Strip-out contractors cut pipes and break walls in plant rooms, boiler houses and bathrooms, often under loose ceilings. They need a one-tonne-class remote demolition robot, supplied with a hydraulic pipe shear, so that the operator can stand well clear. It must drive in through ordinary doors, then work in every direction from one spot. It runs from the site's mains, since exhaust isn't allowed indoors.

Breakers and other tools will follow. Tools must be exchanged, oil lines included, without hand tools. The shear may be turned to suit a pipe by hand.

Rubble falls on the machine, dust is constant, and it is hosed down. A stop button or a lost radio link must halt it, and it must not restart by itself.

The maker is a plate and welding shop with its own machining. It has no stamping press.

| Need | Target or limit |
|---|---|
| Yearly volume | 150 |
| Doorway, machine folded | 900 × 2,000 mm |
| Mass with shear | at most 1,250 kg |
| Heaviest tool, in exchange for the shear | 150 kg, held at full reach without tipping |
| Reach with shear, from the turning centre | 3.2 m |
| Reach with shear, above the floor | 3.6 m |
| Turning of the arm | endless |
| Pipe to cut | steel, 60.3 × 2.9 mm |
| Cutting force deep in the jaws | 80 kN |
| Steps of cutting direction | at most 25° |
| Travel | 2 km/h; ramps of 20° |
| Ground clearance inside the running gear | 90 mm |
| Supply | 400 V, three phases, 32 A, five-pin IEC 60309 |
| Drive power | 15 kW |
| Oil at full work in 35 °C air | at most 80 °C |
| Electrical enclosures | IP65 |

The designer's answer:

**Load cases**

Three cases size the machine: a 150 kg tool at full reach, an arm or leg cylinder stalled at up to 180 bar, and a full cut. I take the tool's centre of mass as 0.45 m beyond the wrist, and about 200 kg for the arm.

**1. Stand on feet, travel on a narrow body**

The tracks are 780 mm wide overall, which leaves 60 mm a side in the doorway. On tracks alone the machine tips sideways: the carrier's 790 kg × 0.39 m is 308 kg m, against about 550 kg m outboard. Wider tracks lose to the door. Four folding legs move the edge to about 0.73 m, where the pads' level soles end: 577 against 431 kg m, or about 1.3. Each leg folds up through 103° and stays within the tracks' width. Nothing yet stops the arm from reaching out with the legs folded, so switches must prove all four feet bearing on the floor before the arm can unfold, and the arm folded before a leg can lift. That takes more inputs in the controls, and every gland of both control boxes is taken. What senses a foot's load, where the arm's switches sit and which safety inputs read them all must still be worked out.

**2. Three arm parts**

Two parts of 1.37 m would give the same length. Laid back 33° above level, the first would end 1.07 m behind the turning centre, past even the cable guide at 0.99 m. I use 755, 1,152 and 825 mm, and the first then ends at 0.56 m. With the shear in line, the reach is 78 + 463 + 1,152 + 825 + 1,115 = 3,633 mm.

**3. Cylinders, and where they stand**

A gearbox at the arm's foot would have to hold over 5 kN m between tower plates 104 mm apart, so cylinders move the arm. Arm 2's cylinder stands on the turret and carries part of the load past arm 1. On arm 1 instead, it would leave arm 1's cylinder with 6.5 kN m to hold, not 5.4.

| Axis | Needed | Available where the margin is smallest |
|---|---|---|
| Slew, 5° out of level | 0.6 kN m | 1.8 kN m, 200 cm³ motor through 90:17 |
| Arm 1, 70/40 | 5.4 kN m | 46.6 kN × 166 mm = 7.7 kN m |
| Arm 2, 63/40 | 5.0 kN m | 56 kN × 102 mm = 5.7 kN m, arm 1 laid back |
| Arm 3, 63/35 | 2.2 kN m | 56 kN × 90 mm = 5.0 kN m |
| Tilt, 60/35 | 0.7 kN m | 2.05 kN m at the end of travel |
| Leg, 60/30, half the machine on it | 2.7 kN m | 51 kN × 91 mm = 4.6 kN m |
| Each track, 20° ramp | 0.26 kN m | 0.55 kN m |

Load-holding valves hold the cylinders; slew and tracks have spring brakes.

**4. Plate boxes with pins that don't rattle**

The arms are S355 boxes with 6 or 8 mm sides and 5 mm webs. Arm 2 sees about 240 MPa near its shoulder when its cylinder stalls. S355 yields at 355 MPa, but the fatigue life of the welds there must be worked out before release. Main pins are 40 mm, in two bronze bushes 35 mm long: the push of arm 1's cylinder puts 69 kN / 2,800 mm² = 25 MPa on them. Slit cone sleeves expand the pin ends in their forks, so the forks don't wear.

The slew ring has 16 M12 screws in each race. A stalled arm's 17 kN m puts 4 × 17 / (16 × 0.29) = 15 kN on the worst inner screw, well under the 60 kN or so of preload that a class 10.9 M12 takes.

**5. Three oil lines through the turning centre**

One valve bank in the chassis would send 12 work lines through the rotary joint. A second bank in the turret cuts that to pressure, return and load signal. A slip ring carries 24 V and the data bus, so slewing is endless.

The pump gives 45 cm³ × 1,450 rpm = 65 l/min. At 180 bar that is 19.6 kW, so it has a power limiter to suit the 15 kW motor.

**6. A shear that multiplies its own pressure**

At 180 bar a 63 mm piston pushes 56 kN, which gives only 24 kN deep in the jaws. Four times the force from a plain cylinder needs a 126 mm bore, but the shear's body is 106 mm thick. A bought 4:1 intensifier cartridge gives 720 bar and 224 kN instead. With the jaws open, each gets 115 kN × 58 mm = 6.7 kN m through its toggles, or about 95 kN at 70 mm from the bolt.

Jaws and toggles are 42CrMo4. So are the 14 mm fork plates: 112 kN / 616 mm² is 182 MPa on average at the eye, and about three times that at the hole's edge. Barrel and head are 42CrMo4 too. In 7075 aluminium they would spare about 9 kg at the arm's end, but the barrel sees about 240 MPa of hoop stress each cut. The head's wall round the cartridge's thread sees up to 72 × (31.5² + 22.5²) / (31.5² − 22.5²) = 222 MPa, if the full pressure gets into that thread. A burst at 720 bar could hurt someone, so the fatigue life of both must be tested, and with it that of the fork plates' eyes.

The shear turns by hand, and a sprung 12 mm pin locks it in one of 16 holes, 22.5° apart.

**7. Tool change with no loose pins**

The tool's adapter has two 30 mm bars. One sits in a fixed vee; a hydraulic wedge of 8° drives under the other and draws both tight. The same stroke joins two flat-face oil couplings. Hand-fitted pins would leave the hoses to connect separately. The wedge moves only if its valve section and a separate release valve are both worked, and a switch reports it home. An unlocked tool drops behind a hook's lip.

**8. Rubble, water and heat**

Covers are ASA, thermoformed on one-sided tools from 5 and 6 mm sheet, in place of pressed steel. Forming thins them to between 3.6 and 4.2 mm on average; whether that withstands falling rubble isn't shown, so drop tests must settle the gauge. The shear's shells curve two ways and need a 4.5 mm wall, so they are sand-cast in A356. An 8 mm skid plate protects the tank.

With 5 kW of losses, the 0.15 kW/K cooler runs 33 K above the air that it draws: 68 °C on a 35 °C day, plus the few degrees that the motor adds to that air. A duct takes its air straight out of the side.

**Making**

- Frames, legs, arms, coupler: laser-cut S355, bent and welded. Slew seats are milled, and bush seats and pin bores finished, only after welding, which would pull them out of line.
- Guards, tank, end hatches: S235, laser-cut and bent.
- Pins, rollers, bushes, pistons, swivel: turned; pins and rods then ground.
- Jaws, wedge, lock and coupling blocks: milled and drilled.
- Bought: motor, pump, valves, arm and leg cylinders, track and slew motors, slew ring, rotary joint, tracks, cooler, switchgear, lamps, radio, seals.

**Hoses and wires**

Hoses leave the turret on both sides of arm 1, pass bulkhead unions on arm 2, and run through welded hoops to the coupler. Slack lies in bights under the hood. Mains enter at the rear hatch through a sealed box. The stop relay drops the contactor, the soft starter's enable and the valve coils' supply; the motor needs a reset and then a start.

**Assembly and service**

1. Weld, machine and paint the frames; press in the bushes.
2. Fit legs, track motors, rollers, idlers and tracks.
3. Fit tank, rotary joint, slew ring and slew motor.
4. Fit lower skirts, power unit, valves, cooler and boxes.
5. Bolt on the turret; pin on the arms, linkage and coupler.
6. Fit the turret's shelves, valves and hoods, then the body covers.
7. Couple the shear; fill, bleed and set pressures.

The chassis valves come down with the belly hatch. The rear cover splits and pulls off sideways. Foot pads unscrew on site.

**Check against the brief**

The model below still lacks the leg interlock, the raised sprockets and the wider spacing of arm 1's plates; its release waits for these and for the fatigue checks above.

| Target | Verdict |
|---|---|
| 150 a year | met: no stamped pieces |
| Doorway | met: 780 mm wide, about 1.15 m high folded |
| 1,250 kg | met by the 1,070 kg mass budget; weigh the first machine |
| 150 kg at full reach | missed until the leg interlock is worked out, as the machine tips with its legs folded; on its feet about 1.3 against tipping, to be tested |
| Reach 3.2 m and 3.6 m | met: 3.6 m out, about 4.1 m up |
| Endless turning | met: all lines pass the rotary joint and slip ring |
| 60.3 mm pipe | enters the 90 mm mouth; cut to be tested |
| 80 kN | not shown yet: about 95 kN at the weakest point of travel leaves 16% for friction in toggles, bolt and seals and for pressure lost in the hoses; both must be worked out, then the force tested |
| 25° steps | met: 22.5° |
| 2 km/h | met: 345°/s on 115 mm gives 2.5 km/h |
| 20° ramp | drive torque met; stability to be tested |
| 90 mm clearance | missed locally: 105 mm under the belly, 67 mm where the side plates surround the track motors. Raise sprockets and track motors by 23 mm: 67 + 23 = 90 mm. The tracks then bear only as far back as the last roller, and the gap under the deck shrinks to 38 − 23 = 15 mm, so ramp stability must be worked out again and the gap tried with rubble on the tracks |
| Mains and 15 kW | met: motor takes 29 A and the 24 V supply under 2 A, so at most 31 of 32 A; starting on a site's breaker to be tested |
| Oil at 80 °C | estimated 68 °C plus the motor's warming of the air, to be tested |
| IP65 | boxes, radio receiver and stop button are IP66, the button behind its panel too, since water gets in under the hood; the motor's terminal box, slip ring, fans, lamps, valve coils and sensors have no rating yet and must be ordered to IP65; hose-down to be tested |
| Stop and restart | circuit provides it, to be tested |
| Tool change without hand tools | one hydraulic stroke locks the tool and joins its oil lines; to be tested. A breaker's flow and back pressure through the lock's 8.2 mm tubes must still be worked out |

Weak spots:
- Near the jaws' tips the force falls to about 56 kN.
- Arm 1's cylinder passes between the arm's plates with 1 mm a side when folded, and must be kept clean. That stays open, as grit or weld distortion can close the gap: the plates must move out into the 5 mm a side between them and the tower, with wider webs, thicker lug rings and a longer cylinder pin to suit.

design.py (build123d, millimetres) builds the pieces and their assembly, and ends with product, the parts list, where each made piece names the folder of its shop programs. Its other words: bodies: what moves as one, the first standing still; joins: how the copies of a body hold; joints: a tree, each at 0 in the pose drawn; flexible: thin and springy; loops: pins that close a linkage; couples: gears, screws, belts and cables; followers: pushed along until they touch; springs: their two ends; cables: drawn only; order: each copy with the way it comes from, and how far; show: about six seconds of the product at work; edge: stands at a table's edge; yearly: how many are made in a year; spec: the ratings, loads, sizes and flows of such a product; drives: what moves each axis; tools: tool points with their payload. Part 1 of 7:

FILE: design.py
"""Remote demolition robot, one-tonne class, with a pipe shear on a hydraulic coupler.

Side outlines are (forward, up); outrigger outlines are (outward, up). A third number rounds that corner.
"""
import contextlib
import functools
import math

from build123d import *


def eye(centre, r):
    """In an outline: an arc of radius r about centre; a negative r is hollow."""
    return (*centre, r, "eye")


def swung(point, angle, origin=(0, 0)):
    """A point of a link, once the link is turned by angle and set on origin."""
    c, s = math.cos(math.radians(angle)), math.sin(math.radians(angle))
    return origin[0] + point[0] * c - point[1] * s, origin[1] + point[0] * s + point[1] * c


def heading(a, b):
    return math.degrees(math.atan2(b[1] - a[1], b[0] - a[0]))


def ring_of(r, count, start=0):
    return [swung((r, 0), start + 360 * k / count) for k in range(count)]


def corners(x, y, centre=(0, 0)):
    return [(centre[0] + i * x, centre[1] + j * y) for i, j in ((1, 1), (-1, 1), (-1, -1), (1, -1))]


def oblong(x0, y0, x1, y1, r=0):
    return [(x0, y0, r), (x1, y0, r), (x1, y1, r), (x0, y1, r)]


def both_sides(half):
    """An outline from its right half, given from the bottom up."""
    return half + [(-p[0], *p[1:]) for p in half[::-1] if p[0]]


def stepped(start, *steps, edge=1):
    """The (radius, z) line of a shaft, from the (diameter, end) of each step, with chamfered corners. A negative edge makes it a bore's."""
    line = []
    for k, (d, end) in enumerate(steps):
        low, high = (d > 0 and (j in (-1, len(steps)) or (d - steps[j][0]) * edge > 0) for j in (k - 1, k + 1))
        line += [(d / 2 - edge * low, start), (d / 2, start + abs(edge) * low), (d / 2, end - abs(edge) * high), (d / 2 - edge * high, end)]
        start = end
    return list(dict.fromkeys(line))


def seal_groove(d, cord, middle):
    """Root diameter, start and end of the groove that squeezes an O-ring 20% against a bore of d, or against a rod of -d."""
    return abs(round(d - 1.6 * cord, 1)), *(middle + s * round(0.62 * cord, 2) for s in (-1, 1))


X, Y, Z = Vector(1, 0, 0), Vector(0, 1, 0), Vector(0, 0, 1)

# ---------------------------------------------------------------- pose
SLEW, ARM1_ANGLE, ARM2_ANGLE, ARM3_ANGLE, TOOL_ANGLE, TOOL_ROLL = 10, 74.2, 7.1, -21.9, 11.2, 22.5

# ---------------------------------------------------------------- screws, pins, bushes
PITCH = {3: 0.5, 4: 0.7, 5: 0.8, 6: 1, 8: 1.25, 10: 1.5, 12: 1.75, 16: 2, 20: 1.5, 22: 1.5, 24: 1.5, 25: 1.5, 26: 1.5, 32: 1.5, 45: 1.5, 70: 2}
CLEAR = {3: 3.2, 4: 4.5, 5: 5.5, 6: 6.6, 8: 9, 10: 11, 12: 13.5, 16: 17.5, 22: 23, 26: 27}
HEX_HEAD = {8: (13, 5.3), 10: (16, 6.4), 12: (18, 7.5), 16: (24, 10)}  # ISO 4017: across flats, height
CAP_HEAD = {3: (5.5, 2.5), 4: (7, 3), 5: (8.5, 4), 6: (10, 5), 8: (13, 6), 10: (16, 8), 12: (18, 10)}  # ISO 4762: diameter, key
BUTTON_HEAD = {8: (14, 4.4, 5)}  # ISO 7380: diameter, height, key
SUNK_HEAD = 2.24  # ISO 10642: the head's diameter, in thread diameters
WASHER, LARGE_WASHER = (16, 8.4, 1.6), (24, 13, 2.5)  # ISO 7089 M8 and M12
LOCK_NUT = {5: (8, 6.2), 6: (10, 7), 8: (13, 9.2), 10: (16, 11.4), 12: (18, 14.4)}  # ISO 7040: across flats, height
WELD_NUT, BLIND_NUT = (14, 6.5), (17, 21, 18)  # DIN 929 M8, closed M10: across flats, height, thread depth
PIN, MAIN_PIN, PIN_PLAY = 30, 40, 0.08
PIN_HOLE = (16, 29, 36)  # in each end of a pin: thread, its depth, drilled depth
PIN_THREAD = PIN_HOLE[0]
CONE_ANGLE, CONE_PROUD, SHORT_CONE, LONG_CONE = 12, 1, 11, 16  # expanding pins: each cap pushes a slit sleeve up the pin's taper, and stays clear of the fork
PIN_CONES = {(PIN, 118): LONG_CONE, (PIN, 120): LONG_CONE, (PIN, 148): LONG_CONE, (PIN, 200): LONG_CONE}
BUSH, BUSH_FLANGE = {PIN: (36, 20), MAIN_PIN: (48, 35)}, (3, 2)  # seat, which is finished after welding, and length; the flange's step and thickness
WHEEL_SEAL, WHEEL_THRUST = (42, PIN, 7), (50, PIN + 0.5, 2)  # DIN 3760 shaft seal and thrust washer at each end of a roller or idler
AXLE_SPIGOT, LUG_RING = 24, (56, 8)
BUSH_PRESS, BUSH_CLOSE_IN = 0.08, 0.06  # the bore is turned larger by what it closes when pressed in
LEAD_IN, END_PLAY, WELD_GAP, PILOT_PLAY, LASER_PLAY, DOWEL = 1, 0.5, 0.4, 0.05, 0.3, 8
RUN_PLAY, FINE, SHORT_STUD, SHORT_PORT = 0.08, 1.5, 10, 12.5  # of pistons and rods; pitch and length of the studs on oil fittings, and depth of their threads
PLUGS = {8: (1, 8, 4), 10: (1, 8, 5), 24: (1.5, 12, 12)}  # DIN 906: pitch, length, key
MAIN_BOSS, ARM_BOSS, LEG_BOSS = 64, 60, 50
NIPPLE, GREASE_HOLE = 6, 3  # grease goes in between the two bushes of a boss
CAPS = {"large": (58, 12, 42, 8), "medium": (52, 11, 38, 7), "small": (42, 6, 32, 5)}  # diameter, height, recess, floor
FLUSH_CAP, FLUSH_THREAD = (42, 7), (10, 24, 29)

# ---------------------------------------------------------------- cylinders: bore, rod, closed length, stroke, half widths of the two eyes
RAMS = {"Leg": (60, 30, 360, 166, 23.5, 44.5), "Arm 1": (70, 40, 606, 320, 51.5, 32.5), "Arm 2": (63, 40, 532, 371, 51.5, 43.5),
        "Arm 3": (63, 35, 527, 371, 43.5, 32.5), "Tilt": (60, 35, 496, 352, 40.5, 53.5)}  # the stroke ends are the joints' stops
RAM_EYE, RAM_WALL, RAM_FOOT, RAM_FLOOR, RAM_NECK, PISTON, ROD_WELD = 26, 5, 28, 37, 32, 30, 30  # what is left for the gland is 45 or more
PORT_FROM_BASE, PORT_FROM_END, PORT_HEIGHT = 115, 45, 14
RAM_NIPPLES = {"Leg": (100, -120), "Arm 1": (110, 0), "Arm 2": (-110, -100), "Arm 3": (-110, -60), "Tilt": (180, 0)}  # on the open side of each eye

# ---------------------------------------------------------------- outriggers
BRACKET_Y, BRACKET_IN, BRACKET_T = (-562, 824), 36, 8
LEG_ROOT, LEG_SLOPE = (497, 287), -28  # the leg's back, from which its outline is measured
LEG_EYE, LEG_TOE_PIN = (-168, -171), (289, -58)
LEG_PIVOT, FOOT_PIN = swung(LEG_EYE, LEG_SLOPE, LEG_ROOT), swung(LEG_TOE_PIN, LEG_SLOPE, LEG_ROOT)
LEG_RAM_BASE, GUARD_HINGE = (251, 324), (118, 386)
BRACKET_RING = (55, 12)  # inside the plates: the cylinder's pin lies flush, and the leg folds past it
BRACKET = both_sides([(0, 210, 300), eye(LEG_PIVOT, 38), (312, 270, 40), eye(LEG_RAM_BASE, 46), eye(GUARD_HINGE, 15)])
BRACKET_WINDOW, HATCH, HATCH_T = oblong(-96, 240, 96, 338, 8), oblong(-128, 231, 128, 347, 32), 3
HATCH_AT, HOSE_WINDOW = (0, 289), oblong(112, 258, 156, 312, 15)  # the legs' hoses have windows of their own in the bracket's back
HATCH_SCREWS = corners(108, 37, HATCH_AT)
ROOF_T, BRACKET_ROOF, BRACKET_SILL = 4, [(76, 384), (52, 408), (-52, 408), (-76, 384)], (220, 216, 6)
LEG_IN, LEG_T, LEG_BEND, DOUBLER_T = 45, 5, 10, 6
FOOT_HEEL, FOOT_SLOPE = (296, -130), 43
LEG_SIDE = [(-12, 0), (-12, -18), (-44, -34, 20), (-58, -60, 30), (-158, -116, 30), eye(LEG_EYE, 38), (-177, -211), (-172, -226, 3),
            FOOT_HEEL, swung((103, 0), FOOT_SLOPE, FOOT_HEEL), (322, -17), (322, 0)]
LEG_DOUBLER = [eye((0, 0), 34), (5, -46, 6), (72, -31, 12), (62, 26, 30), (22, 50, 12)]
TOE_RING, TOE_PLATE = 72, ((322, -17), -41, 62.8)
FOOT_PLATE, FOOT_T = oblong(-10, -75, 142, 75, 8), 8
PAD_PLAN, PAD_TOE, PAD_SOLE, PAD_DRAFT, PAD_EDGE = oblong(-5, -70, 137, 70, 14), 27, (56, 160), 4, 6  # the sole is level as far as its knee, and curves up to the toe
PAD_BACKING, BACKING_T, PAD_SCREWS = oblong(-1, -66, 133, 66, 10), 4, [(x, y) for x in (16, 91) for y in (25, -25)]  # the rubber is vulcanised onto a plate, which is screwed to the foot
PAD_WELLS, WELL_D, WELL_ROOF = [(x, y) for x in range(16, 117, 25) for y in range(-50, 51, 25)], 15, 10  # in the sole; four of them reach the screws
GUARD_IN, GUARD_T, GUARD_KNEE, GUARD_KINK, KNEE_R = 52, 3, -270, 25, 15
GUARD_SHIN = [(274, 0), (274, -24, 4), (221, -34, 20), (200, -48, 30), (190, -87, 6), (157, -102, 6), (135, -86, 6), (110, -97, 10)]
GUARD_THIGH, GUARD_DEPTH = [(-127, 0), (-127, -34), (-116, -47, 6)], 44
HINGE_LUG = (-15, 42, 15)  # behind, before and below the hinge

# ---------------------------------------------------------------- chassis and tracks
CHASSIS_OUT, CHASSIS_T, DECK_Z, DECK_T = 180, 12, 378, 15
CHASSIS_ENDS = BRACKET_Y[0] + BRACKET_IN + BRACKET_T, BRACKET_Y[1] - BRACKET_IN - BRACKET_T
KEEL_Z, BELLY_T, BELLY_Y, BULKHEAD_Y = 150, 8, (68, 670), (60, 670)  # 105 clear of the ground on its tracks
BELLY_Z = KEEL_Z + BELLY_T
BELLY_HATCH, BELLY_OPENING = (150, 526), oblong(-158, 178, 158, 498, 15)  # the base valves come down with the hatch, and the slew motor is reached through it
BELLY_SCREWS = [(x, y) for y in (164, 512) for x in (-140, 0, 140)]
SKID_KNEE, SKID_SLOPE = (455, KEEL_Z), 20
SKID = [(-98, KEEL_Z), SKID_KNEE, swung((76, 0), SKID_SLOPE, SKID_KNEE)]  # under the tank, where it bears on both chassis sides, and up a ramp before it
SKID_SCREWS, RAMP_SCREWS, SKID_BAR = [(x, 84) for x in (-140, 0, 140)], [(55, w) for w in (-140, 0, 140)], 22
SKID_SEAT = (SKID_KNEE[0] - BELLY_T * math.tan(math.radians(SKID_SLOPE / 2)), BELLY_Z)
SKID_NOSE = (-CHASSIS_ENDS[0], BELLY_Z - (CHASSIS_ENDS[0] + SKID_SEAT[0]) * math.tan(math.radians(SKID_SLOPE)))
MOTOR_LOBE = [(-655, 112, 20), (-515, 112, 30), (-435, BELLY_Z, 30)]  # round the track motor's flange, close beside the track
CHASSIS_SIDE = [*MOTOR_LOBE, (*SKID_SEAT, 20), SKID_NOSE, (-CHASSIS_ENDS[0], 325), (485, DECK_Z - DECK_T),
                (-745, DECK_Z - DECK_T), (-CHASSIS_ENDS[1], 325), (-CHASSIS_ENDS[1], 205)]
TRACK_X, TRACK_W, TRACK_R, TRACK_T, TRACK_PITCH, TRACK_LINKS, TREAD, HORN = 300, 180, 108, 17, 72, 35, 15, 18
SPROCKET, IDLER, SPROCKET_TEETH, SPROCKET_T = (-580, 185), (320, 185), 10, 20
CORD_R = SPROCKET_TEETH * TRACK_PITCH / 2 / math.pi  # the pitch holds at the steel cords, inside the band
ROLLER_R, ROLLER_WAIST, ROLLER_TREAD, ROLLER_L = 45, 24, 40, 135
ROLLERS = [(u, IDLER[1] - TRACK_R + ROLLER_R) for u in (130, -110, -350)]
FRAME_IN, FRAME_T = 70, 8
AXLE_HOLE = (*PIN_HOLE[:2], FRAME_IN + 3)
FRAME_SIDE = [(-440, 88, 20), (190, 88, 40), eye(IDLER, 62), (190, 264, 40), (-440, 264, 20)]
FRAME_ROOF, FRAME_STUBS, STUB, STUB_Z = (-420, 170, 250), (60, -260), (100, 80, 6), 210
IDLER_RIM, IDLER_HUB, IDLER_LIP, YOKE_BACK, YOKE_T, TENSIONER_L, SPIGOT = 25, 68, 38, -130, 12, 178, 20
IDLER_SPACER = (50, PIN + 0.5, 25)  # on the axle, from the yoke to the frame on either side: the idler's side load goes straight into the frame
IDLER_TIE, IDLER_TIE_V, IDLER_TIE_T = both_sides([(FRAME_IN, 0), (FRAME_IN, 364), (60, 364), (47, 300), (47, 170, 20)]), 32, 10  # a fork over the yoke stiffens the frame's two noses
GREASE_WINDOW = oblong(28, 170, 92, 204, 16)  # to the tensioner; the idler's axle bolt is eased, and clamps it again once it is set
WHEEL_BOLTS, WHEEL_PILOT, WHEEL_FLANGE = ring_of(80, 4, 45), 125, (71, 16)  # track-motor flange: pilot 125, four holes on 160
WHEEL_CASE, WHEEL_AXLE, WHEEL_PORTS = (18, 200), 70, (32, -3, 50, 60)  # the case turns inside the track; only the port block is in the chassis
SPROCKET_FLANGE, SPROCKET_BOLTS, SPROCKET_SEAT = (172, 14), ring_of(75, 8, 22.5), TRACK_X - SPROCKET_T / 2 - CHASSIS_OUT

# ---------------------------------------------------------------- slew drive
MODULE, RING_TEETH, PINION_TEETH, PINION_W, BACKLASH = 5, 90, 17, 40, 0.4
SHAFT, KEY, KEY_TOP = 32, 10, 19.3  # DIN 6885 key 10 x 8
PINION_Y, PINION_LIFT = MODULE * (RING_TEETH + PINION_TEETH) / 2, 12
MOTOR_BOLTS, MOTOR_PILOT, MOTOR_FLANGE, SLEW_BODY = [(53.2, 0), (-53.2, 0)], 82.55, 14, (110, 200)  # SAE A two-bolt flange
GEAR_GUARD, GEAR_GUARD_Y, GEAR_GUARD_SCREWS = (68, 62.5, 2), (224, 266, 326), [(84, 256), (-84, 256)]  # over the pinion, and in under the turntable's rim
RING_H, RING_LIFT, RING_BORE, RING_RACE = 50, 16, 120, 176
DECK_SEAT, TABLE_SEAT = (RING_BORE - 4, RING_RACE + 2, 2), (RING_RACE - 2, 3)  # radii and depth of the ring's two seats, which are milled flat after welding
RING_Z = DECK_Z - DECK_SEAT[2]
INNER_BOLTS, OUTER_BOLTS, INNER_DOWELS, OUTER_DOWELS = ring_of(145, 16, 11.25), ring_of(198, 16, 11.25), ring_of(145, 2), ring_of(198, 2)
UNION_R, UNION_BOLTS, UNION_PEG, PEG_D = 50, ring_of(70, 4, 45), (52, 0), 12  # the spindle floats in the turntable, which turns it by a peg in a slot
UNION_HEAD, UNION_HEAD_T = both_sides([(42, 96), (42, 134), (12, 154)]), 25  # the spindle's port head, which looks out through the tower's right window
UNION_HEAD_TURN, TABLE_OPENING, UNION_FLAT, UNION_FLAT_TURN = 150, oblong(-34, -46, 34, 46, 10), 46, 125

# ---------------------------------------------------------------- power unit, oil and electrics
MOTOR_AT, MOTOR_HEIGHT, MOTOR_RAIL_T, MOTOR_BAY = (68, 590), 132, 10, (240, 718)
MOTOR_FEET = corners(89, 108, (-178, 0))  # IEC 132 feet, 216 x 178
MOTOR_STUDS, PUMP_STUDS, BELL_L = ring_of(132.5, 4, 45), [(73, 0), (-73, 0)], 100  # IEC FF265 and SAE B flanges
TANK_HALF, TANK_Y, TANK_Z, TANK_T, TANK_LID_T = 164, (-482, -58), 174, 3, 10
TANK_SCREWS, FILTER_AT, BREATHER_AT, FILTER_D = [(104, -230), (-104, -230), (125, -352), (-125, -352)], (128, -290), (-128, -290), 52
FILTER_SCREWS, FILTER_BORE, TANK_SEAL = [(0, 36), (0, -36)], 52.1, (47, 3)  # the O-ring is squeezed 15% in the lid's bore
HAND_HOLE, HAND_HOLE_AT, TANK_COVER, TANK_GASKET_T, TANK_COVER_SCREWS = 110, (0, -280), (180, 10), 2, ring_of(71, 6)  # in the floor, with the drain plug in its cover
SIGHT_GLASS_AT, GLASS_BOSS = (-62, 324), (40, 20, 8)  # seen through the front hatch
DRAIN_AT, DRAIN_HOLE, DIP_TUBE = (144, -212), 44, (30, 2, 135)  # the pump's case drains by a port of its own, and under the oil's level
DECK_HATCH, SUCTION_SLOT = oblong(-158, 338, 158, 462, 15), oblong(104, 200, 160, 312, 27)
VALVE_SECTIONS, VALVE_PITCH, VALVE_SCREWS, VALVE_FOOT = 7, 34, corners(140, 22), 11
VALVE_END, VALVE_BLOCKS = 154, {"Valve bank": {1: (-66, 66, 95), -1: (-50, 32, 112)}, "Arm valve bank": {1: (-50, 32, 112)}}  # the port block at each end: its two sides and its height
SENSORS = {"Valve bank": Plane((136, -66, 50), z_dir=(0, -1, 0)), "Arm valve bank": Plane((VALVE_END, 0, 70), z_dir=(1, 0, 0))}
BASE_VALVES_AT, ARM_VALVES_AT = (0, 398), (215, 110)
POWER_BOX, POWER_BOX_AT, EARTH_AT = (225, 190, 170), (-197, 363), (-285, 190)
CONTROL_BOX, BASE_BOX_AT, TURRET_BOX_AT = (180, 112, 55), (0, -300), (255, 110)
BOX_WALL, BOX_LID, GLAND_WALL, DEVICE_STEP, EARTH_LUG, HATCH_EARTH = 3, 4, 6, (18, 25), (6, 20, 1), (11, 264)
INLET_AT, INLET_HOLE, INLET_SCREWS = (-41, 289), 56, corners(30, 30)  # IEC 60309 panel inlet, flange 75 square
INLET_BOX, INLET_GLANDS = (188, 94, 125), [(32, (50, -12)), (12, (14, -22))]  # the rear hatch is its lid: it shuts in the backs of inlet and switch
INLET_RIM, INLET_GROOVE, INLET_CORD = (8, 14, 18), (3, 1.6), 2  # the rim's width, depth and corner; its groove holds a square cord, squeezed 20%
SWITCH_AT, SWITCH_HOLE, SWITCH_SCREWS = (54, 289), 12, corners(18, 18)
GLANDS = {12: (15, 22, 6), 16: (19, 25, 10), 20: (24, 28, 12), 25: (29, 32, 16), 32: (36, 38, 20)}  # EN 62444, pitch 1.5: across flats, height, cable
CONTROL_GLANDS = [(16, (16 * k - 64, 41)) if k % 2 else (12, (16 * k - 64, 23)) for k in range(9)]  # one cable in each
POWER_GLANDS = [(d, (y, 144)) for d, y in ((20, -54), (32, -16), (12, 17), (25, 48))]
SUPPLY_GLANDS = [(16, (x, 144)) for x in (-84, -58)]  # 400 V out to the power supply, and 24 V back
POWER_SUPPLY, POWER_SUPPLY_AT, POWER_SUPPLY_TURN = (44, 200, 135), (-271, -120), 12  # it stands free on the deck, with air all round
BOARD_PLUGS = [(x, 28) for x in (-63, -51, -40, -22, -4, 14, 33, 44.5, 60)]  # pressure, supply, fan or lamp, coils A, fan or lamp, coils B, switch or beacon, bus, switches or tool
BOARD, BOARD_SCREWS, BOARD_POSTS = (140, 90, 1.6), corners(65, 40), 11
# the soft starter has 15 of air at its sides and 29 at its ends, the others 5 or more; their 30 W warm the box by 24 K at most
SWITCHGEAR = {"Circuit breaker": ((45, 97, 97), -81.5), "Soft starter": ((45, 125, 130), -21.5), "Stop relay": ((17.5, 100, 120), 25),
              "Circuit protector": ((12.5, 100, 105), 46), "Contactor": ((45, 85, 97), 81.5)}  # screwed down by feet in place of their rail clips
COOLER, COOLER_AT, COOLER_FOOT, COOLER_FANS = (56, 330, 204), (272, 317), 12, (160, 52)  # thickness, length, height; the fans blow out through the left side's vents
COOLER_SCREWS, DUCT_SCREWS, DUCT_T = [(-22, 152), (-22, -152)], [(30, 140), (30, -140)], 2
COOLER_DUCT = [(44, 14), (62, 14), (92, 84), (102, 88), (96, 186), (90, 196), (90, COOLER[2] + DUCT_T), (8, COOLER[2] + DUCT_T), (8, 175), (44, 155)]  # out to the wall, so that no hot air comes back
RECEIVER_AT, RECEIVER_SCREWS, HOOD_PLUG_AT = (190, 310), [(52, 0), (-52, 0)], (215, 245)
GUIDE_D, GUIDE_POST, GUIDE_ARM, GUIDE_R, GUIDE_HOOK, GUIDE_FOOT = 20, 170, 160, 40, 42, (54, 10)

# ---------------------------------------------------------------- covers
SHEETS = {"skirt": (5, 1.2), "front": (6, 1.47), "rear": (6, 1.65), "hood": (6, 1.64)}  # stock gauge, and how many times its area it is drawn out to
WALL = {cover: round(gauge / draw, 2) for cover, (gauge, draw) in SHEETS.items()}
COVER_DRAFT, COVER_Z, COVER_TOP, COVER_SEAM, COVER_EDGE, TURRET_HOLE = 3, 462, 598, 60, 14, 310
BODY_NOSE, BODY_SIDE = -455, [(318, -350), (381, -60), (381, 520), (335, 742)]
NOSE_CONE = (70, (522, 510), (405, COVER_TOP))  # centre, then radius and height of foot and top
REAR_HUMP = [(452, COVER_TOP), (482, 662), (700, 662), (760, 560)]
REAR_VENTS = [oblong(x - 90, y, x + 90, y + 12, 5.5) for x in (-130, 130) for y in range(520, 670, 28)]
VENT_ROW = range(160, 470, 19)  # air comes in on the right, past the power box, and over the motor; it leaves through the cooler on the left
SIDE_VENTS, LOW_VENTS = [oblong(y, 474, y + 13, 578, 6) for y in VENT_ROW], [oblong(x - 8, y, x + 8, y + 14, 6.5) for x in (-352, 352) for y in VENT_ROW]  # in the cover, and under the skirt
STRAP, STRAP_T, STRAP_SCREWS = oblong(-32, 520, 32, 660, 6), 8, corners(19, 55, (0, 590))  # joins the rear cover's halves, which pull off sideways
SKIRT_TOP, SKIRT_INSET, SKIRT_LEAN, SKIRT_RIM = 461, 7, 22, 68
SKIRT_VENTS = [(x0, 232, z) for x0, z in ((190, 447), (166, 433), (166, 419), (172, 405))]
VENT_W, SKIRT_SLOT = 7, oblong(75, 408, 85, 428, 4.5)
SKIRT_SCREWS = {"front": [(322, 10), (-322, 10), (200, -351), (-200, -351)], "rear": [(322, 200), (-322, 200), (322, 470), (-322, 470)]}
COVER_SCREW_Z = 481
COVER_SCREWS = {"front": [((299, 0), (0, -1)), ((-299, 0), (0, -1)), ((0, 38), (1, 0)), ((0, 38), (-1, 0))],
                "rear": [*(((0, y), (s, 0)) for y in (110, 500) for s in (1, -1)), ((262, 600), (0, 1)), ((-262, 600), (0, 1))]}
STAY_T, STAY_W, STAY_RUN, STAY_FOOT = 5, 24, 96, 32

# ---------------------------------------------------------------- turret
TABLE_Z, TABLE_T, TABLE_R = RING_Z + RING_LIFT + RING_H, 17, 242  # it overhangs the ring's teeth
ARM1_FOOT, ARM1_RAM_BASE, ARM2_RAM_BASE = (78, 545), (-140, 560), (192, 566)
TOWER_IN, TOWER_T, TOWER_WINDOW = 52, 12, oblong(-96, 472, 25, 552, 20)
TOWER_END, TOWER_WALL_T = [(226, TABLE_Z + TABLE_T), (226, 522), (294, 578)], 4  # a wall at each end makes a tub of the tower, and keeps rubble out of the body
TOWER = both_sides([(230, TABLE_Z + TABLE_T), (230, 520, 10), (298, 576, 4), (298, 602, 4), (222, 608, 60), (110, 630, 60)])
SHELF_Z, SHELF_T, LEDGE_T = 604, 8, 10
LEDGE, LEDGE_SCREWS = oblong(TOWER_IN + TOWER_T, -100, 148, 100), [(128, -70), (128, 0), (128, 70)]
SHELF = [(65, -300), (134, -287), (215, -243, 150), (312, -135, 200), (360, 20, 60), (360, 125, 60), (322, 265, 200), (246, 357, 100), (150, 410), (65, 410)]
HOOD_RINGS = [(590, 369, -316, 446, 2.25), (700, 363, -293, 440, 2.25), (781, 352.5, -261.5, 430.5, 2.25), (790, 345, -250, 427, 2.25), (842, 284, -145, 396, 2.4),
              (868, 228, 60, 370, 2.8)]  # height, half width, front, back, fullness
HOOD_SLOT, HOOD_EAR = 105, (78, 630, 668)
LAMP_WINDOW, LAMP_WINDOW_X = [(-287, 698, 9), (-188, 698, 22), (-132, 778, 9), (-256, 778, 9)], 125  # (back, up), and its inner end
HOOD_SCREWS, HOOD_TAB = [((122, 0), (0, -1)), ((0, 70), (1, 0)), ((250, 0), (0, 1))], (20, 14, 12, 8)
SLOT_WALL = [(268, SHELF_Z + SHELF_T), (244, 700), (212, 778), (100, 830), (-80, 850), (-320, 850), (-395, 775), (-405, SHELF_Z + SHELF_T)]
SLOT_WALL_HOLE, SLOT_WALL_T = oblong(-20, 640, 110, 760, 30), 3
LAMP_AT, LAMP_YAW, LAMP_Z, LAMP = (195, -206), 30, 738, (120, 68, 45)
LAMP_T, LAMP_SCREWS, LAMP_BRACKET = 3, [(35, 0), (-35, 0)], [(-72, 0), (100, 0), (124, 16)]
VISOR_AT, VISOR_YAW, VISOR_SLOPE = (184, -187, 794), 26, 27  # the middle of its foot, which lies on a flat of the hood
VISOR_W, VISOR_FOOT, VISOR_RISE, VISOR_TOP, VISOR_SCREWS = 132, (12, 16), 56, 62, [(0, 50), (0, -50)]
VISOR_CHEEK = [(22, VISOR_RISE + LAMP_T), (22, 16, 2), (68, 39, 2), (68, VISOR_RISE + LAMP_T)]
BEACON_ON_VISOR, BEACON_LEAD, STOP_AT = (42, 0), (165, -70), (145, 190)
STOP_HOLE = 22.5  # IEC 60947-5-1 panel hole

# ---------------------------------------------------------------- arm
LAND, WEB_T, WEB_BEND = 5, 5, 40
ARM1_L, ARM1_TAIL, ARM1_IN, ARM1_T = 755, (797, 74), 41, 6
ARM1_TAIL_ROOT = (560, 40, 400)  # the tail runs out into the back in a long taper, which carries the cylinder's thrust past the shoulder
ARM1_SIDE = [eye((0, 0), 42), (420, -62, 400), eye((ARM1_L, 0), 40), eye(ARM1_TAIL, 36), ARM1_TAIL_ROOT, (300, 52, 400)]
ARM1_WEBS = {"front": [(30, -38), (420, -57), (728, -36)], "back": [(715, 27), (300, 47), (30, 38)]}
ARM2_L, ARM2_LIFT, ARM3_RAM_BASE, ARM2_IN, ARM2_T, ARM2_TOP, ARM2_BELLY = 1152, (290, -80), (458, -94), 52, 8, 38, -56
ARM2_SIDE = [eye((0, 0), ARM2_TOP), (170, -62, 200), eye(ARM2_LIFT, 34), (374, -86, 120), eye(ARM3_RAM_BASE, 34), (580, ARM2_BELLY, 120),
             (1124, ARM2_BELLY, 40), eye((ARM2_L, 0), 46), (1120, ARM2_TOP, 20)]
ARM2_TOP_WEB, ARM2_CEILING, ARM2_FLOOR = (60, 1094), ARM2_TOP - LAND - WEB_T, ARM2_BELLY + LAND
ARM2_BOTTOM_WEB = [(165, ARM2_CEILING), (165, ARM2_FLOOR), (1050, ARM2_FLOOR), (1088, 1), (1088, ARM2_CEILING)]  # its ends are bent up, and shut the box against twist
ELBOW_RING, ELBOW_RING_T, SHOULDER_RING = 76, 20, (66, 4)
FOLD_STOP, FOLD_STOP_AT = (40, 15), ((132, -32.4), -31)  # arm 1's edges land on it when arm 2 is folded to -145 degrees from arm 1
HOSE_GUARD, HOSE_GUARD_T, GUARD_PADS, PAD_D, PAD_T = [(715, -125, 15), (1062, -125), (1062, -80, 8), (1040, -60, 10)], 4, [(810, 0), (1000, 0)], 36, 8
GUARD_EAR, GUARD_EAR_IN, GUARD_EAR_EYE = [(985, 4), (985, -84, 20), (1062, -84, 20), (1062, 4)], 130, (24, [(1024, -52)])  # folded down over the hoses on either side
BULKHEAD_U, BULKHEAD_T, BULKHEAD_SCREWS, BULKHEAD_TIE = 860, 5, [(815, -6), (815, -34)], (80, -85)
BULKHEAD = [(0, -50), (10, -50), (10, -80, 6), (22, -86, 8), (14, -156, 10), (50, -156, 10), (102, -104, 12), (102, 12, 6), (88, 12, 4), (84, 7, 3), (68, 15, 30), (40, 2, 4),
            (33, 8, 4), (0, 8)]  # (outward, up)
UNIONS = [(26, (72, -26)), (16, (31, -60)), (16, (33, -134))]  # thread and place: tool, lock, tilt
UNION_STUB, UNION_SEAT, UNION_NUT = 32, 12, {16: (22, 6), 26: (36, 8)}  # ISO 8434-1 bulkhead unions 10L and 18L: the hose's nut seats on the cone, clear of the lock nut
ARM3_L, TILT_RAM_BASE, ARM3_LUG, ROCKER_PIVOT, ARM3_IN, ARM3_T = 825, (40, 114), (149, -164), (718, -5), 41, 6
HORN_BACK, HORN_R, HORN_BRIDGE = (25, 122), 34, (28, 22)  # a strip of this width and slope joins the horn's two plates
ARM3_SIDE = [eye((0, 0), 42), (88, -112, 150), eye(ARM3_LUG, 34), (215, -100, 70), (300, -56, 140), eye((ARM3_L, 0), 40), (200, 44, 150),
             (112, 84, 120), eye(TILT_RAM_BASE, 36), eye(HORN_BACK, HORN_R)]
ARM3_WEBS = {"top": [(795, 34), (200, 38), (122, 64), (26, 28)], "bottom": [(30, -32), (290, -51), (680, -40)]}
ARM3_HOSE_U = 245
TILT_GUARD_T, SLIDER_IN, SLIDER_TOP, HORN_RING = 3, 50, 41, (56, 12)  # the slider runs over the sleeve, and laps it by 74 at full stroke
SLEEVE_T, SLEEVE_IN, SLEEVE_TOP = 2, 47.5, 38
SLEEVE = [(6, 45), (6, 29), (29, 29, 22), (29, -29, 22), (6, -29), (6, -35), (70, -35, 10), (96, -22, 10), (116, -32, 10), (460, -32, 6), (460, 45)]
SLEEVE_SLOT, SLEEVE_NOTCH = oblong(119, -12, 335, 20, 15), oblong(420, -34, 470, 34, 6)
SLIDER = [(-462, 45), (-462, 20), (-436, 20, 15), (-436, -12, 15), (-462, -12), (-462, -36, 6), (-90, -36, 20), (-34, 18, 10), (-14, 24), (-14, 45)]
SLEEVE_SCREWS, SLIDER_SCREWS = [(15, 22), (15, -22)], [(-23, 22), (-23, -22)]
SLIDE_PAD, SLIDE_PAD_T, SLIDE_PAD_SCREWS = oblong(424, -30, 460, 30, 4), 10, [(442, 9), (442, -9)]  # on the cylinder's gland, where it carries the slider's free end
SLIDE_PAD_SEAT, SLIDE_PAD_WEAR = SLIDER_TOP - LASER_PLAY - SLIDE_PAD_T, 1
ROCKER_L, ROCKER_RAM, ROCKER_IN, ROCKER_T, ROCKER_RING = 275, (193, 55), 54, 12, (76, 8)
ROCKER = [eye((0, 0), 37), (72, 2, 150), (150, 20, 150), (225, 0, 85), eye((ROCKER_L, 0), 39), (262, 88, 110), (165, 110, 200), (50, 86, 160)]
LINK_L, LINK_BOX = 199, (70, 50, 5, 8)
HOOP_D, HOOPS = 10, {  # from foot to foot: along, out from the plate's face, bend radius; a foot below the face is welded to the plate's edge
    "Arm": [(-38, 0), (-38, 48, 28), (38, 48, 28), (38, 0)],
    "Rear elbow": [(-61, -8), (-61, 70, 32), (43, 66, 40), (43, -8)],
    "Front elbow": [(-61, -8), (-61, 12, 20), (-80, 70, 26), (28, 66, 40), (28, 0)],
    "Upper rocker": [(0, 0), (0, 36, 16), (52, 60, 80), (100, 36, 16), (100, 0)],
    "Lower rocker": [(0, 0), (0, 38, 16), (58, 62, 100), (120, 45, 16), (120, 8)]}
ROCKER_HOOPS, ELBOW_HOOPS, ARM1_HOOP = {"Upper": ((75, 78), 13), "Lower": ((104, 17.5), 8.5)}, {"Rear": 1072, "Front": 1108}, (385, -5)

# ---------------------------------------------------------------- coupler and adapter
LINK_EYE, REAR_BAR, FRONT_BAR, BAR_D, MOUTH = (173, -78), (-107, -154), (174, -175), 30, -20
COUPLER_IN, COUPLER_T, COUPLER_RING, COUPLER_TOP, COUPLER_PLATE_T = 88, 12, (64, 25), -120, 10
SEAT_R, VEE_R, VEE = BAR_D / 2 + 0.4, 12, (-22, 8)  # the wedge drives the rear bar up its sloping roof, which draws the front bar into a vee
REAR_SEAT = swung((-3, BAR_D / 2 - SEAT_R), MOUTH, REAR_BAR)
FRONT_SEAT = swung(((VEE_R - BAR_D / 2) / math.sin(math.radians(VEE[1] - VEE[0]) / 2), 0), sum(VEE) / 2, FRONT_BAR)
CATCH = (REAR_BAR[0] - 4, REAR_BAR[1] - 22)  # an unlocked tool drops its rear bar in behind the hook's lip, and comes off only when it is set down
REAR_HOOK = [(-126, -122, 20), (-158, -142, 20), (-158, -222, 20), (-78, -222, 6), (-78, -184), (CATCH[0] + SEAT_R + 0.5, CATCH[1], 2), eye(CATCH, -SEAT_R)]
COUPLER_SOLE, COUPLER_HOLE = -216, (62, -152)
COUPLER_SIDE = [*REAR_HOOK, eye(REAR_SEAT, -SEAT_R), swung((98, SEAT_R), MOUTH, REAR_SEAT), (0, COUPLER_SOLE, 10), (213, COUPLER_SOLE),
                swung((47, -BAR_D / 2), VEE[0], FRONT_BAR), eye(FRONT_SEAT, -VEE_R), (*swung((50, BAR_D / 2), VEE[1], FRONT_BAR), 4), (222, -95, 30),
                eye(LINK_EYE, 38), (105, -42, 70), (58, -15, 70), eye((0, 0), 37), (-114, -93, 30)]
RAIL_T, RAIL_STOCK, RAIL_LEAD, RAIL_PLAY = 12, 15, 6, 1  # the rails are milled to 224 over both after welding, and their chamfers lead the adapter on
COUPLER_RAIL = [(-118, -124), (-118, -134), (-10, -171), (4, COUPLER_SOLE), (213, COUPLER_SOLE), (211, -208), eye(FRONT_SEAT, -VEE_R - 2), (221, -151), (221, -134, 4),
                (165, -134, 10), (152, -138, 10), (-35, -138, 10), (-52, -124, 10)]
COUPLER_BROW = (211, [(-COUPLER_IN, -150), (-63, -150), (-63, -136, 3), (63, -136, 3), (63, -150), (COUPLER_IN, -150), (COUPLER_IN, -124), (-COUPLER_IN, -124)])
COUPLER_WINDOW = [(-24, -118, 5), (144, -118, 5), (113, -88, 30), (34, -56, 20), (8, -66, 20)]
COUPLER_DECK, COUPLER_JAW = (-112, COUPLER_BROW[0]), (130, 211, -214, 8)
COUPLER_OPENING = [(42, -25, 10), (86, -25, 6), (86, -70, 12), (120, -70, 12), (120, 70, 12), (86, 70, 12), (86, 25, 6), (42, 25, 10)]
WEDGE_TIP, WEDGE_HALF, WEDGE_SOLE, WEDGE_TAPER = -119, 80, -193, 8  # the wedge drives in between the rear bar and the keeper
WEDGE_SCREWS, WEDGE_RECESS = [(21, -182), (-21, -182)], (14, 9)
KEEPER, KEEPER_T, KEEPER_TOP, KEEPER_SCREWS = (-140, -94), 20, WEDGE_SOLE - PILOT_PLAY, (-129, -105)  # the wedge slides on it
KEEPER_HOLES = [(u, KEEPER_TOP - KEEPER_T / 2) for u in KEEPER_SCREWS]
ADAPTER_IN, ADAPTER_T, ADAPTER_HALF, ADAPTER_BASE, ADAPTER_BASE_T, ADAPTER_KICK = COUPLER_IN + COUPLER_T + RAIL_T + RAIL_PLAY, 12, 133, -262, 10, (-200, 31, 76)
ADAPTER_FLOOR, ADAPTER_FRONT = ADAPTER_BASE + ADAPTER_BASE_T, 232
KICK_ROOT = (ADAPTER_KICK[0] + ADAPTER_BASE_T * math.tan(math.radians(ADAPTER_KICK[1] / 2)), ADAPTER_FLOOR)
ADAPTER_SIDE = [(*KICK_ROOT, 24), (-95, ADAPTER_FLOOR), (-95, -223, 8), (-46, -223, 8), (-46, ADAPTER_FLOOR), (134, ADAPTER_FLOOR), (134, -226, 8),
                (185, -226, 8), (185, ADAPTER_FLOOR), (ADAPTER_FRONT, ADAPTER_FLOOR), (ADAPTER_FRONT, -225), eye(FRONT_BAR, 38), (120, -176, 30),
                (-38, -166, 50), eye(REAR_BAR, 32), (-250, -183, 6), swung((-60, 0), -ADAPTER_KICK[1], KICK_ROOT)]
ADAPTER_WINDOW, COLLAR, BAR_L = oblong(-205, -213, -138, -184, 5), (48, 8), 274
BAR_END, BAR_CENTRE = 27, 6  # the bars' turned shoulders space the adapter's sides
ADAPTER_LIP = both_sides([(85, -258, 6), (100, -267, 6), (ADAPTER_HALF, -267, 4), (ADAPTER_HALF, -222, 4), (105, -230, 10)])
ADAPTER_NOTCH = oblong(-300, -87, -180, 87, 8)

# ---------------------------------------------------------------- the coupler's lock: a cylinder 32/20 drives the wedge home, and with it the tool's oil couplings
LOCK_BACK, LOCK_FRONT, LOCK_TOP, LOCK_SOLE, LOCK_HALF, LOCK_SCREWS = 36, 157, COUPLER_TOP - COUPLER_PLATE_T, -200, 60, corners(40, 46, (95, 0))
LOCK_V, LOCK_BORE, LOCK_DEPTH, LOCK_ROD, LOCK_STROKE = -178, 32, 115, 20, 84  # 4 of stroke is left, which takes up 0.5 of scatter and wear
LOCK_SEAT, LOCK_SEAT_DEPTH, LOCK_GLAND_L, LOCK_CORD = 36, 17, 13, 2.5
LOCK_MOUTH, BORE_CLIP = 38, (40, 32.5, 1.5)  # DIN 472 38 x 1.5: groove, inside, thickness; the gland's O-ring passes the groove without touching
CARRIER_BACK, CARRIER_FRONT, CARRIER_SOLE, CARRIER_TOP, CARRIER_HALF = -89, -49, -249, -163, 50
LOCK_PISTON_L, LOCK_PISTON_T, LOCK_ROD_HOLE = LOCK_BACK + LOCK_DEPTH - LOCK_STROKE - CARRIER_FRONT, 10, (10, 22, 27)
LOCK_PISTON = stepped(0, (LOCK_ROD - RUN_PLAY, LOCK_PISTON_L - LOCK_PISTON_T), (LOCK_BORE - RUN_PLAY, LOCK_PISTON_L))
LOCK_PISTON_GROOVE = seal_groove(LOCK_BORE, LOCK_CORD, LOCK_PISTON_L - LOCK_PISTON_T / 2)
LOCK_GLAND, LOCK_GLAND_BORE = stepped(0, (LOCK_SEAT - PILOT_PLAY, LOCK_GLAND_L), edge=0.4), stepped(0, (LOCK_ROD, LOCK_GLAND_L), edge=-0.5)
LOCK_GLAND_GROOVE, LOCK_ROD_GROOVE, TUBE_GROOVE = seal_groove(LOCK_SEAT, LOCK_CORD, 8.5), seal_groove(-LOCK_ROD, LOCK_CORD, 4.5), seal_groove(-LOCK_ROD, LOCK_CORD, 7)
TUBE_W, TUBE_L, TUBE_BORE, TUBE_KEY = 35, 102, 8.2, (8, 10)  # two tubes slide with the rod, and bring the tool's oil to the carrier; their thrust outweighs the couplings'
OIL_TUBE, TUBE_THREAD, TUBE_RELIEF = stepped(-SHORT_STUD, (16, 0), (LOCK_ROD - RUN_PLAY, TUBE_L), edge=0.8), 16, (13.7, -3, 0)
LOCK_PORTS = {1: [(16, 103, -TUBE_W), (12, 64, -11)], -1: [(16, 103, TUBE_W), (12, 54, 11)]}  # thread and place for tool oil and lock oil; the left line locks, the right one frees
NIPPLE_H, RELEASE_AT, RELEASE_NOSE, RELEASE_COIL = 24, (LOCK_BACK, -148, -11), (12, 46), (26, 50)  # beyond the lock's port the valve's nose seals in a reamed land
LOCK_TRIP, TUBE_CHAMBER = 5, (22.5, 105)  # a tube's end passes the switch this far before the wedge is home; the switch looks into the tube's chamber
LOCK_INLET, LOCK_SWITCH_AT, LOCK_SWITCH_L = (LOCK_BACK + LOCK_DEPTH - 1, LOCK_TOP, -11), (CARRIER_FRONT + TUBE_L + LOCK_TRIP, LOCK_V, -LOCK_HALF), 20
PLUG_V, PLUG_THREAD, PLUG_SOCKET, PLUG_NOSE = -234, 20, (28, 24), (16, 24)  # flat-face couplings: diameter and length of each half
PLUG_BLOCK, PLUG_BLOCK_HALF, PLUG_BLOCK_PORT, PLUG_BLOCK_SCREWS = (-175, ADAPTER_FLOOR, -125, -217), 55, -157, [(-163, 0), (-137, 0)]

# ---------------------------------------------------------------- swivel, measured down from the adapter: the shear is turned by hand, and a sprung pin locks it
SHEAR_U, SWIVEL_L, SWIVEL_D, SWIVEL_BOSS, SWIVEL_FLANGE, SWIVEL_BOLTS = 52, 132, 140, (139, 8), (200, 20), ring_of(86, 8, 22.5)

SWIVEL_BORE, SWIVEL_RECESS, SWIVEL_WASHER, SWIVEL_PLAY = 60, (84, -14), (82, 61, 2), 0.2
RETAINER, RETAINER_SCREWS, SHAFT_FLANGE, SHAFT_FLATS = (80, 15), ring_of(18, 4, 45), (190, 18), (68, 74)
HEAD_PILOT, HEAD_DOWEL, SPIGOT_L = 56, (-40, 0), 7
SHAFT_TOP, SHAFT_SHOULDER = SWIVEL_RECESS[1] + SWIVEL_WASHER[2], SHAFT_FLANGE[1] - SWIVEL_L
SWIVEL_FOOT = SHAFT_SHOULDER + SWIVEL_WASHER[2] + SWIVEL_PLAY
SWIVEL_BODY = stepped(SWIVEL_FOOT, (SWIVEL_D, -SWIVEL_FLANGE[1]), (SWIVEL_FLANGE[0], 0), SWIVEL_BOSS)
SWIVEL_INSIDE = stepped(SWIVEL_FOOT, (SWIVEL_BORE, SWIVEL_RECESS[1]), (SWIVEL_RECESS[0], SWIVEL_BOSS[1]), edge=-1.5)
SWIVEL_SHAFT = stepped(-SWIVEL_L - SPIGOT_L, (HEAD_PILOT - PILOT_PLAY, -SWIVEL_L), (SHAFT_FLANGE[0], SHAFT_SHOULDER), (SWIVEL_BORE - RUN_PLAY, SHAFT_TOP))
SWIVEL_PORT_R, SWIVEL_WAYS, SWIVEL_SEALS, SWIVEL_CORD = 55, [(56.25, -68), (-56.25, -90)], (-57, -79, -101), 2.5  # each way ends in a groove round the shaft, between two O-rings
SHAFT_GROOVES = [*(seal_groove(SWIVEL_BORE, SWIVEL_CORD, z) for z in SWIVEL_SEALS), *((52, z - 5, z + 5) for _, z in SWIVEL_WAYS)]
INDEX_Y, INDEX_COUNT, INDEX_D, INDEX_HOLE, INDEX_STROKE = -50, 16, 12, (12.2, 9), 10  # sizes along the pin are from the swivel's axis
INDEX_POST, POST_HALF, POST_SCREWS = (-111, -SWIVEL_L, -71, -32), 30, [(-91, 16), (-91, -16)]
INDEX_TIP, INDEX_SEAT, INDEX_COLLAR, INDEX_SPRING = 62, 86, (20, 90), (17, 1.4, 36)  # the spring's diameter, wire and fitted length
POST_FACE, BUSH_END, BUSH_THREAD, BUSH_FLATS, KNOB_FOOT, KNOB_HOLE = -INDEX_POST[0], 135, 24, 27, 136, (10, 22, 27)
INDEX_PIN = stepped(INDEX_TIP, (INDEX_D - RUN_PLAY, INDEX_SEAT), INDEX_COLLAR, (INDEX_D - RUN_PLAY, KNOB_FOOT), (KNOB_HOLE[0], KNOB_FOOT + 20), edge=0.6)
INDEX_RELIEFS = [(11.4, INDEX_SEAT - 3, INDEX_SEAT), (7.7, KNOB_FOOT, KNOB_FOOT + 3)]
INDEX_BUSH = stepped(INDEX_COLLAR[1] + INDEX_STROKE, (BUSH_THREAD, POST_FACE), (34, POST_FACE + 10), (26, BUSH_END), edge=0.8)
INDEX_BUSH_BORE = stepped(INDEX_BUSH[0][1], (INDEX_SPRING[0] + 1, INDEX_COLLAR[1] + INDEX_SPRING[2]), (INDEX_HOLE[0], BUSH_END), edge=0)
BUSH_RELIEF = (21.7, POST_FACE - 3, POST_FACE)
KNOB = [(10, KNOB_FOOT), (11, KNOB_FOOT + 1), (11, 176, 10), (24, 184, 5), (24, 198, 10), (9, 206, 20), (0, 206)]

# ---------------------------------------------------------------- shear, measured down from the adapter
SKIN_T, HEAD, HEAD_Y, HEAD_NOTCH = 2, (115, 76, 20), (-172, -30), 82
HEAD_PLATE_T, HEAD_FLANGE_T, HEAD_SCREW_X, HEAD_BOLTS = 15, 20, 67, corners(52, 63)
BUSH_NOTCH = oblong(-17, INDEX_Y - 17, 17, 0, 10)
TRANSFER, TRANSFER_AT = (12, 7, 30), [(0, 0), (17, 0)]  # seat, bore and length of the two tubes that take the oil from spigot to spigot
TRANSFER_SEAL, TRANSFER_GROOVE = (9, 1.5), (9.6, 4, 2)  # an O-ring at each end, squeezed 20%; its groove's diameter, land and width
NECK_MIDDLE = -SWIVEL_L - HEAD_PLATE_T / 2
SHEAR_TOP = -SWIVEL_L - HEAD_PLATE_T - HEAD_FLANGE_T
SHELL_Y, SHELL_Z, SHELL_WALL, SHELL_DRAFT = (-695, SHEAR_TOP - 1), 53, 4.5, 2
SHELL_BODY = [(-160, 113, 73, 76, 18), (-205, 103, 71, 65, 18), (-250, 96, 69, 58, 18), (-340, 90, 65, SHELL_Z, 18)]  # y, half widths at the seam and the face, height, corner radius
SHELL_LOBES = [SHELL_BODY[-1], (-588, 85, 53, SHELL_Z, 9), (-642, 103, 90, SHELL_Z, 8), (-705, 62, 43, SHELL_Z, 8)]
SHELL_MOUTH, SHELL_NOTCH, LOBE_HOLE = (-657, 37), (30, SHEAR_TOP - 3), (58, -600)  # the jaws swing out through the mouth; the notches clear the head's bolts
SHELL_PAD = oblong(-46, -720, 46, -570, 8)  # it lies on the fork plate
SEAM_SCREWS, SEAM_BOSS, SEAM_RECESS = [(97, -197), (82, -336), (75, -486), (92, -631)], 8, (10, 10)
JAW_PIVOT, JAW_T, JAW_BOLT, JAW_EYE, JAW_CLOSE = -732, 24, 40, 41, 52
JAW_TAIL, JAW_THREAD, JAW_PLAY, THRUST_D, CROSSHEAD_X = (47, 52), 24, 0.05, 80, 28
TOGGLE_PIN, TOGGLE_L, TOGGLE_R, TOGGLE_T, TOGGLE_WAIST = 30, 80, 24, 9, (14, 50)  # a toggle on either face of each jaw
TOGGLE_BORE, TOGGLE_RUN = TOGGLE_PIN - 0.04, TOGGLE_PIN + 0.06  # the pins are pressed into the outer toggle and slide through the rest
TOGGLE_STACK, CIRCLIP = JAW_T + 2 * TOGGLE_T + 4 * JAW_PLAY, (37, 28.6, 1.5)  # DIN 471 30 x 1.5: outside, groove, thickness
TOGGLE_PIN_L = round(TOGGLE_STACK) + 5
TOGGLE_GREASE_WAY, CIRCLIP_GROOVE = (NIPPLE, 8, 28), 1.6
JAW_EDGE, JAW_BEVEL = ((-98, -72), 150, (4.5, -15)), 76  # centre, radius and span of the hollow edge; the two edges have passed each other everywhere at 45 degrees
JAW_THROAT, TIP_R, TIP_RELIEF = 22, 8, (1, 10)  # the edge runs on round the throat; the tips' inner faces fall away by 1 in 10, so that they lead each other past
THROAT_AT, TIP_AT = swung((JAW_EDGE[1] - JAW_THROAT, 0), JAW_EDGE[2][0], JAW_EDGE[0]), swung((JAW_EDGE[1] + TIP_R - 1, 0), JAW_EDGE[2][1], JAW_EDGE[0])
JAW_TIP, JAW_BACK = (TIP_AT[0], TIP_AT[1] - TIP_R), [eye(TIP_AT, TIP_R), (84, -102, 50), (96, -46, 90), eye(JAW_TAIL, 26)]
JAW = [eye((0, 0), JAW_EYE), eye(THROAT_AT, -JAW_THROAT), *JAW_BACK, (8, 42, 20)]
JAW_CROWN = [(25, -142, 20), *JAW_BACK[1:], (-70, 78, 20), (-70, -90, 20)]
JAW_TAPER, JAW_ROUND = (-45, 8), 12  # from here the outer face falls toward the tip by this angle, and its back is rounded
CROSSHEAD_Y = JAW_PIVOT + JAW_TAIL[1] + math.sqrt(TOGGLE_L ** 2 - (JAW_TAIL[0] - CROSSHEAD_X) ** 2)
FORK_IN, FORK_T, FORK = 34, 14, both_sides([(42, JAW_PIVOT - 40, 14), (42, -640, 60), (47, -600, 60), (47, -570, 60), (42, -472, 4)])
FORK_BOLTS, FACE_SCREWS, FACE_SCREW_L = [(28, -488), (-28, -537)], {12: [(37, -585)], 5: [(15, -617), (15, -688)], 10: [(0, -665)]}, 16
# the cylinder 63/36: an intensifier cartridge in its head raises 180 bar to 720. Head and barrel have timed threads, so that their flats line up when tight
SHEAR_BORE, SHEAR_ROD, SHEAR_STROKE, PISTON_TOP, PISTON_T, ROD_END, ROD_THREAD = 63, 36, 67, -348, 25, -549, (24, 16)
BARREL_TOP, BARREL_NOSE, BARREL_THREAD, BARREL_FLAT, BARREL_PORT = -302, -547, (70, 26), 62, (44, -463)
BOOSTER_FLANGE, BOOSTER_FLATS, BOOSTER_BOLTS, BOOSTER_PORT = (136, 36), 47, corners(50, 20) + corners(24, 35), (55, -176)
CARTRIDGE, CARTRIDGE_THREAD, PISTON_HOLES = (42, -215), (45, 20), [(18, 0), (-18, 0)]
BOOSTER = stepped(PISTON_TOP, (SHEAR_BORE - RUN_PLAY, BARREL_TOP - BARREL_THREAD[1]), (BARREL_THREAD[0], BARREL_TOP), (80, SHEAR_TOP - BOOSTER_FLANGE[1]), (BOOSTER_FLANGE[0], SHEAR_TOP),
                  (HEAD_PILOT - PILOT_PLAY, SHEAR_TOP + HEAD_FLANGE_T + SPIGOT_L))
BOOSTER_INSIDE = stepped(PISTON_TOP, (CARTRIDGE_THREAD[0], PISTON_TOP + CARTRIDGE_THREAD[1] + 4), CARTRIDGE, (0, SHEAR_TOP), edge=-0.5)[:-1]
BOOSTER_SEAL, BACK_UP_T = seal_groove(SHEAR_BORE, SWIVEL_CORD, PISTON_TOP + 7), 1.4  # a back-up ring behind the O-ring shuts the gap against 720 bar
BOOSTER_GROOVES, CARTRIDGE_RELIEF = [(*BOOSTER_SEAL[:2], BOOSTER_SEAL[2] + BACK_UP_T), (67, BARREL_TOP - 4, BARREL_TOP)], (45.5, -328, -324)
BARREL = [(50, BARREL_NOSE), (51, BARREL_NOSE + 1), (51, -464), (43, -448), (43, BARREL_TOP - 1), (42, BARREL_TOP)]
BARREL_INSIDE = stepped(BARREL_NOSE, (SHEAR_ROD, BARREL_PORT[1] - 5), (SHEAR_ROD + 4, PISTON_TOP - PISTON_T - SHEAR_STROKE), (SHEAR_BORE, BARREL_TOP - BARREL_THREAD[1] - 4),
                        (BARREL_THREAD[0], BARREL_TOP), edge=-1)
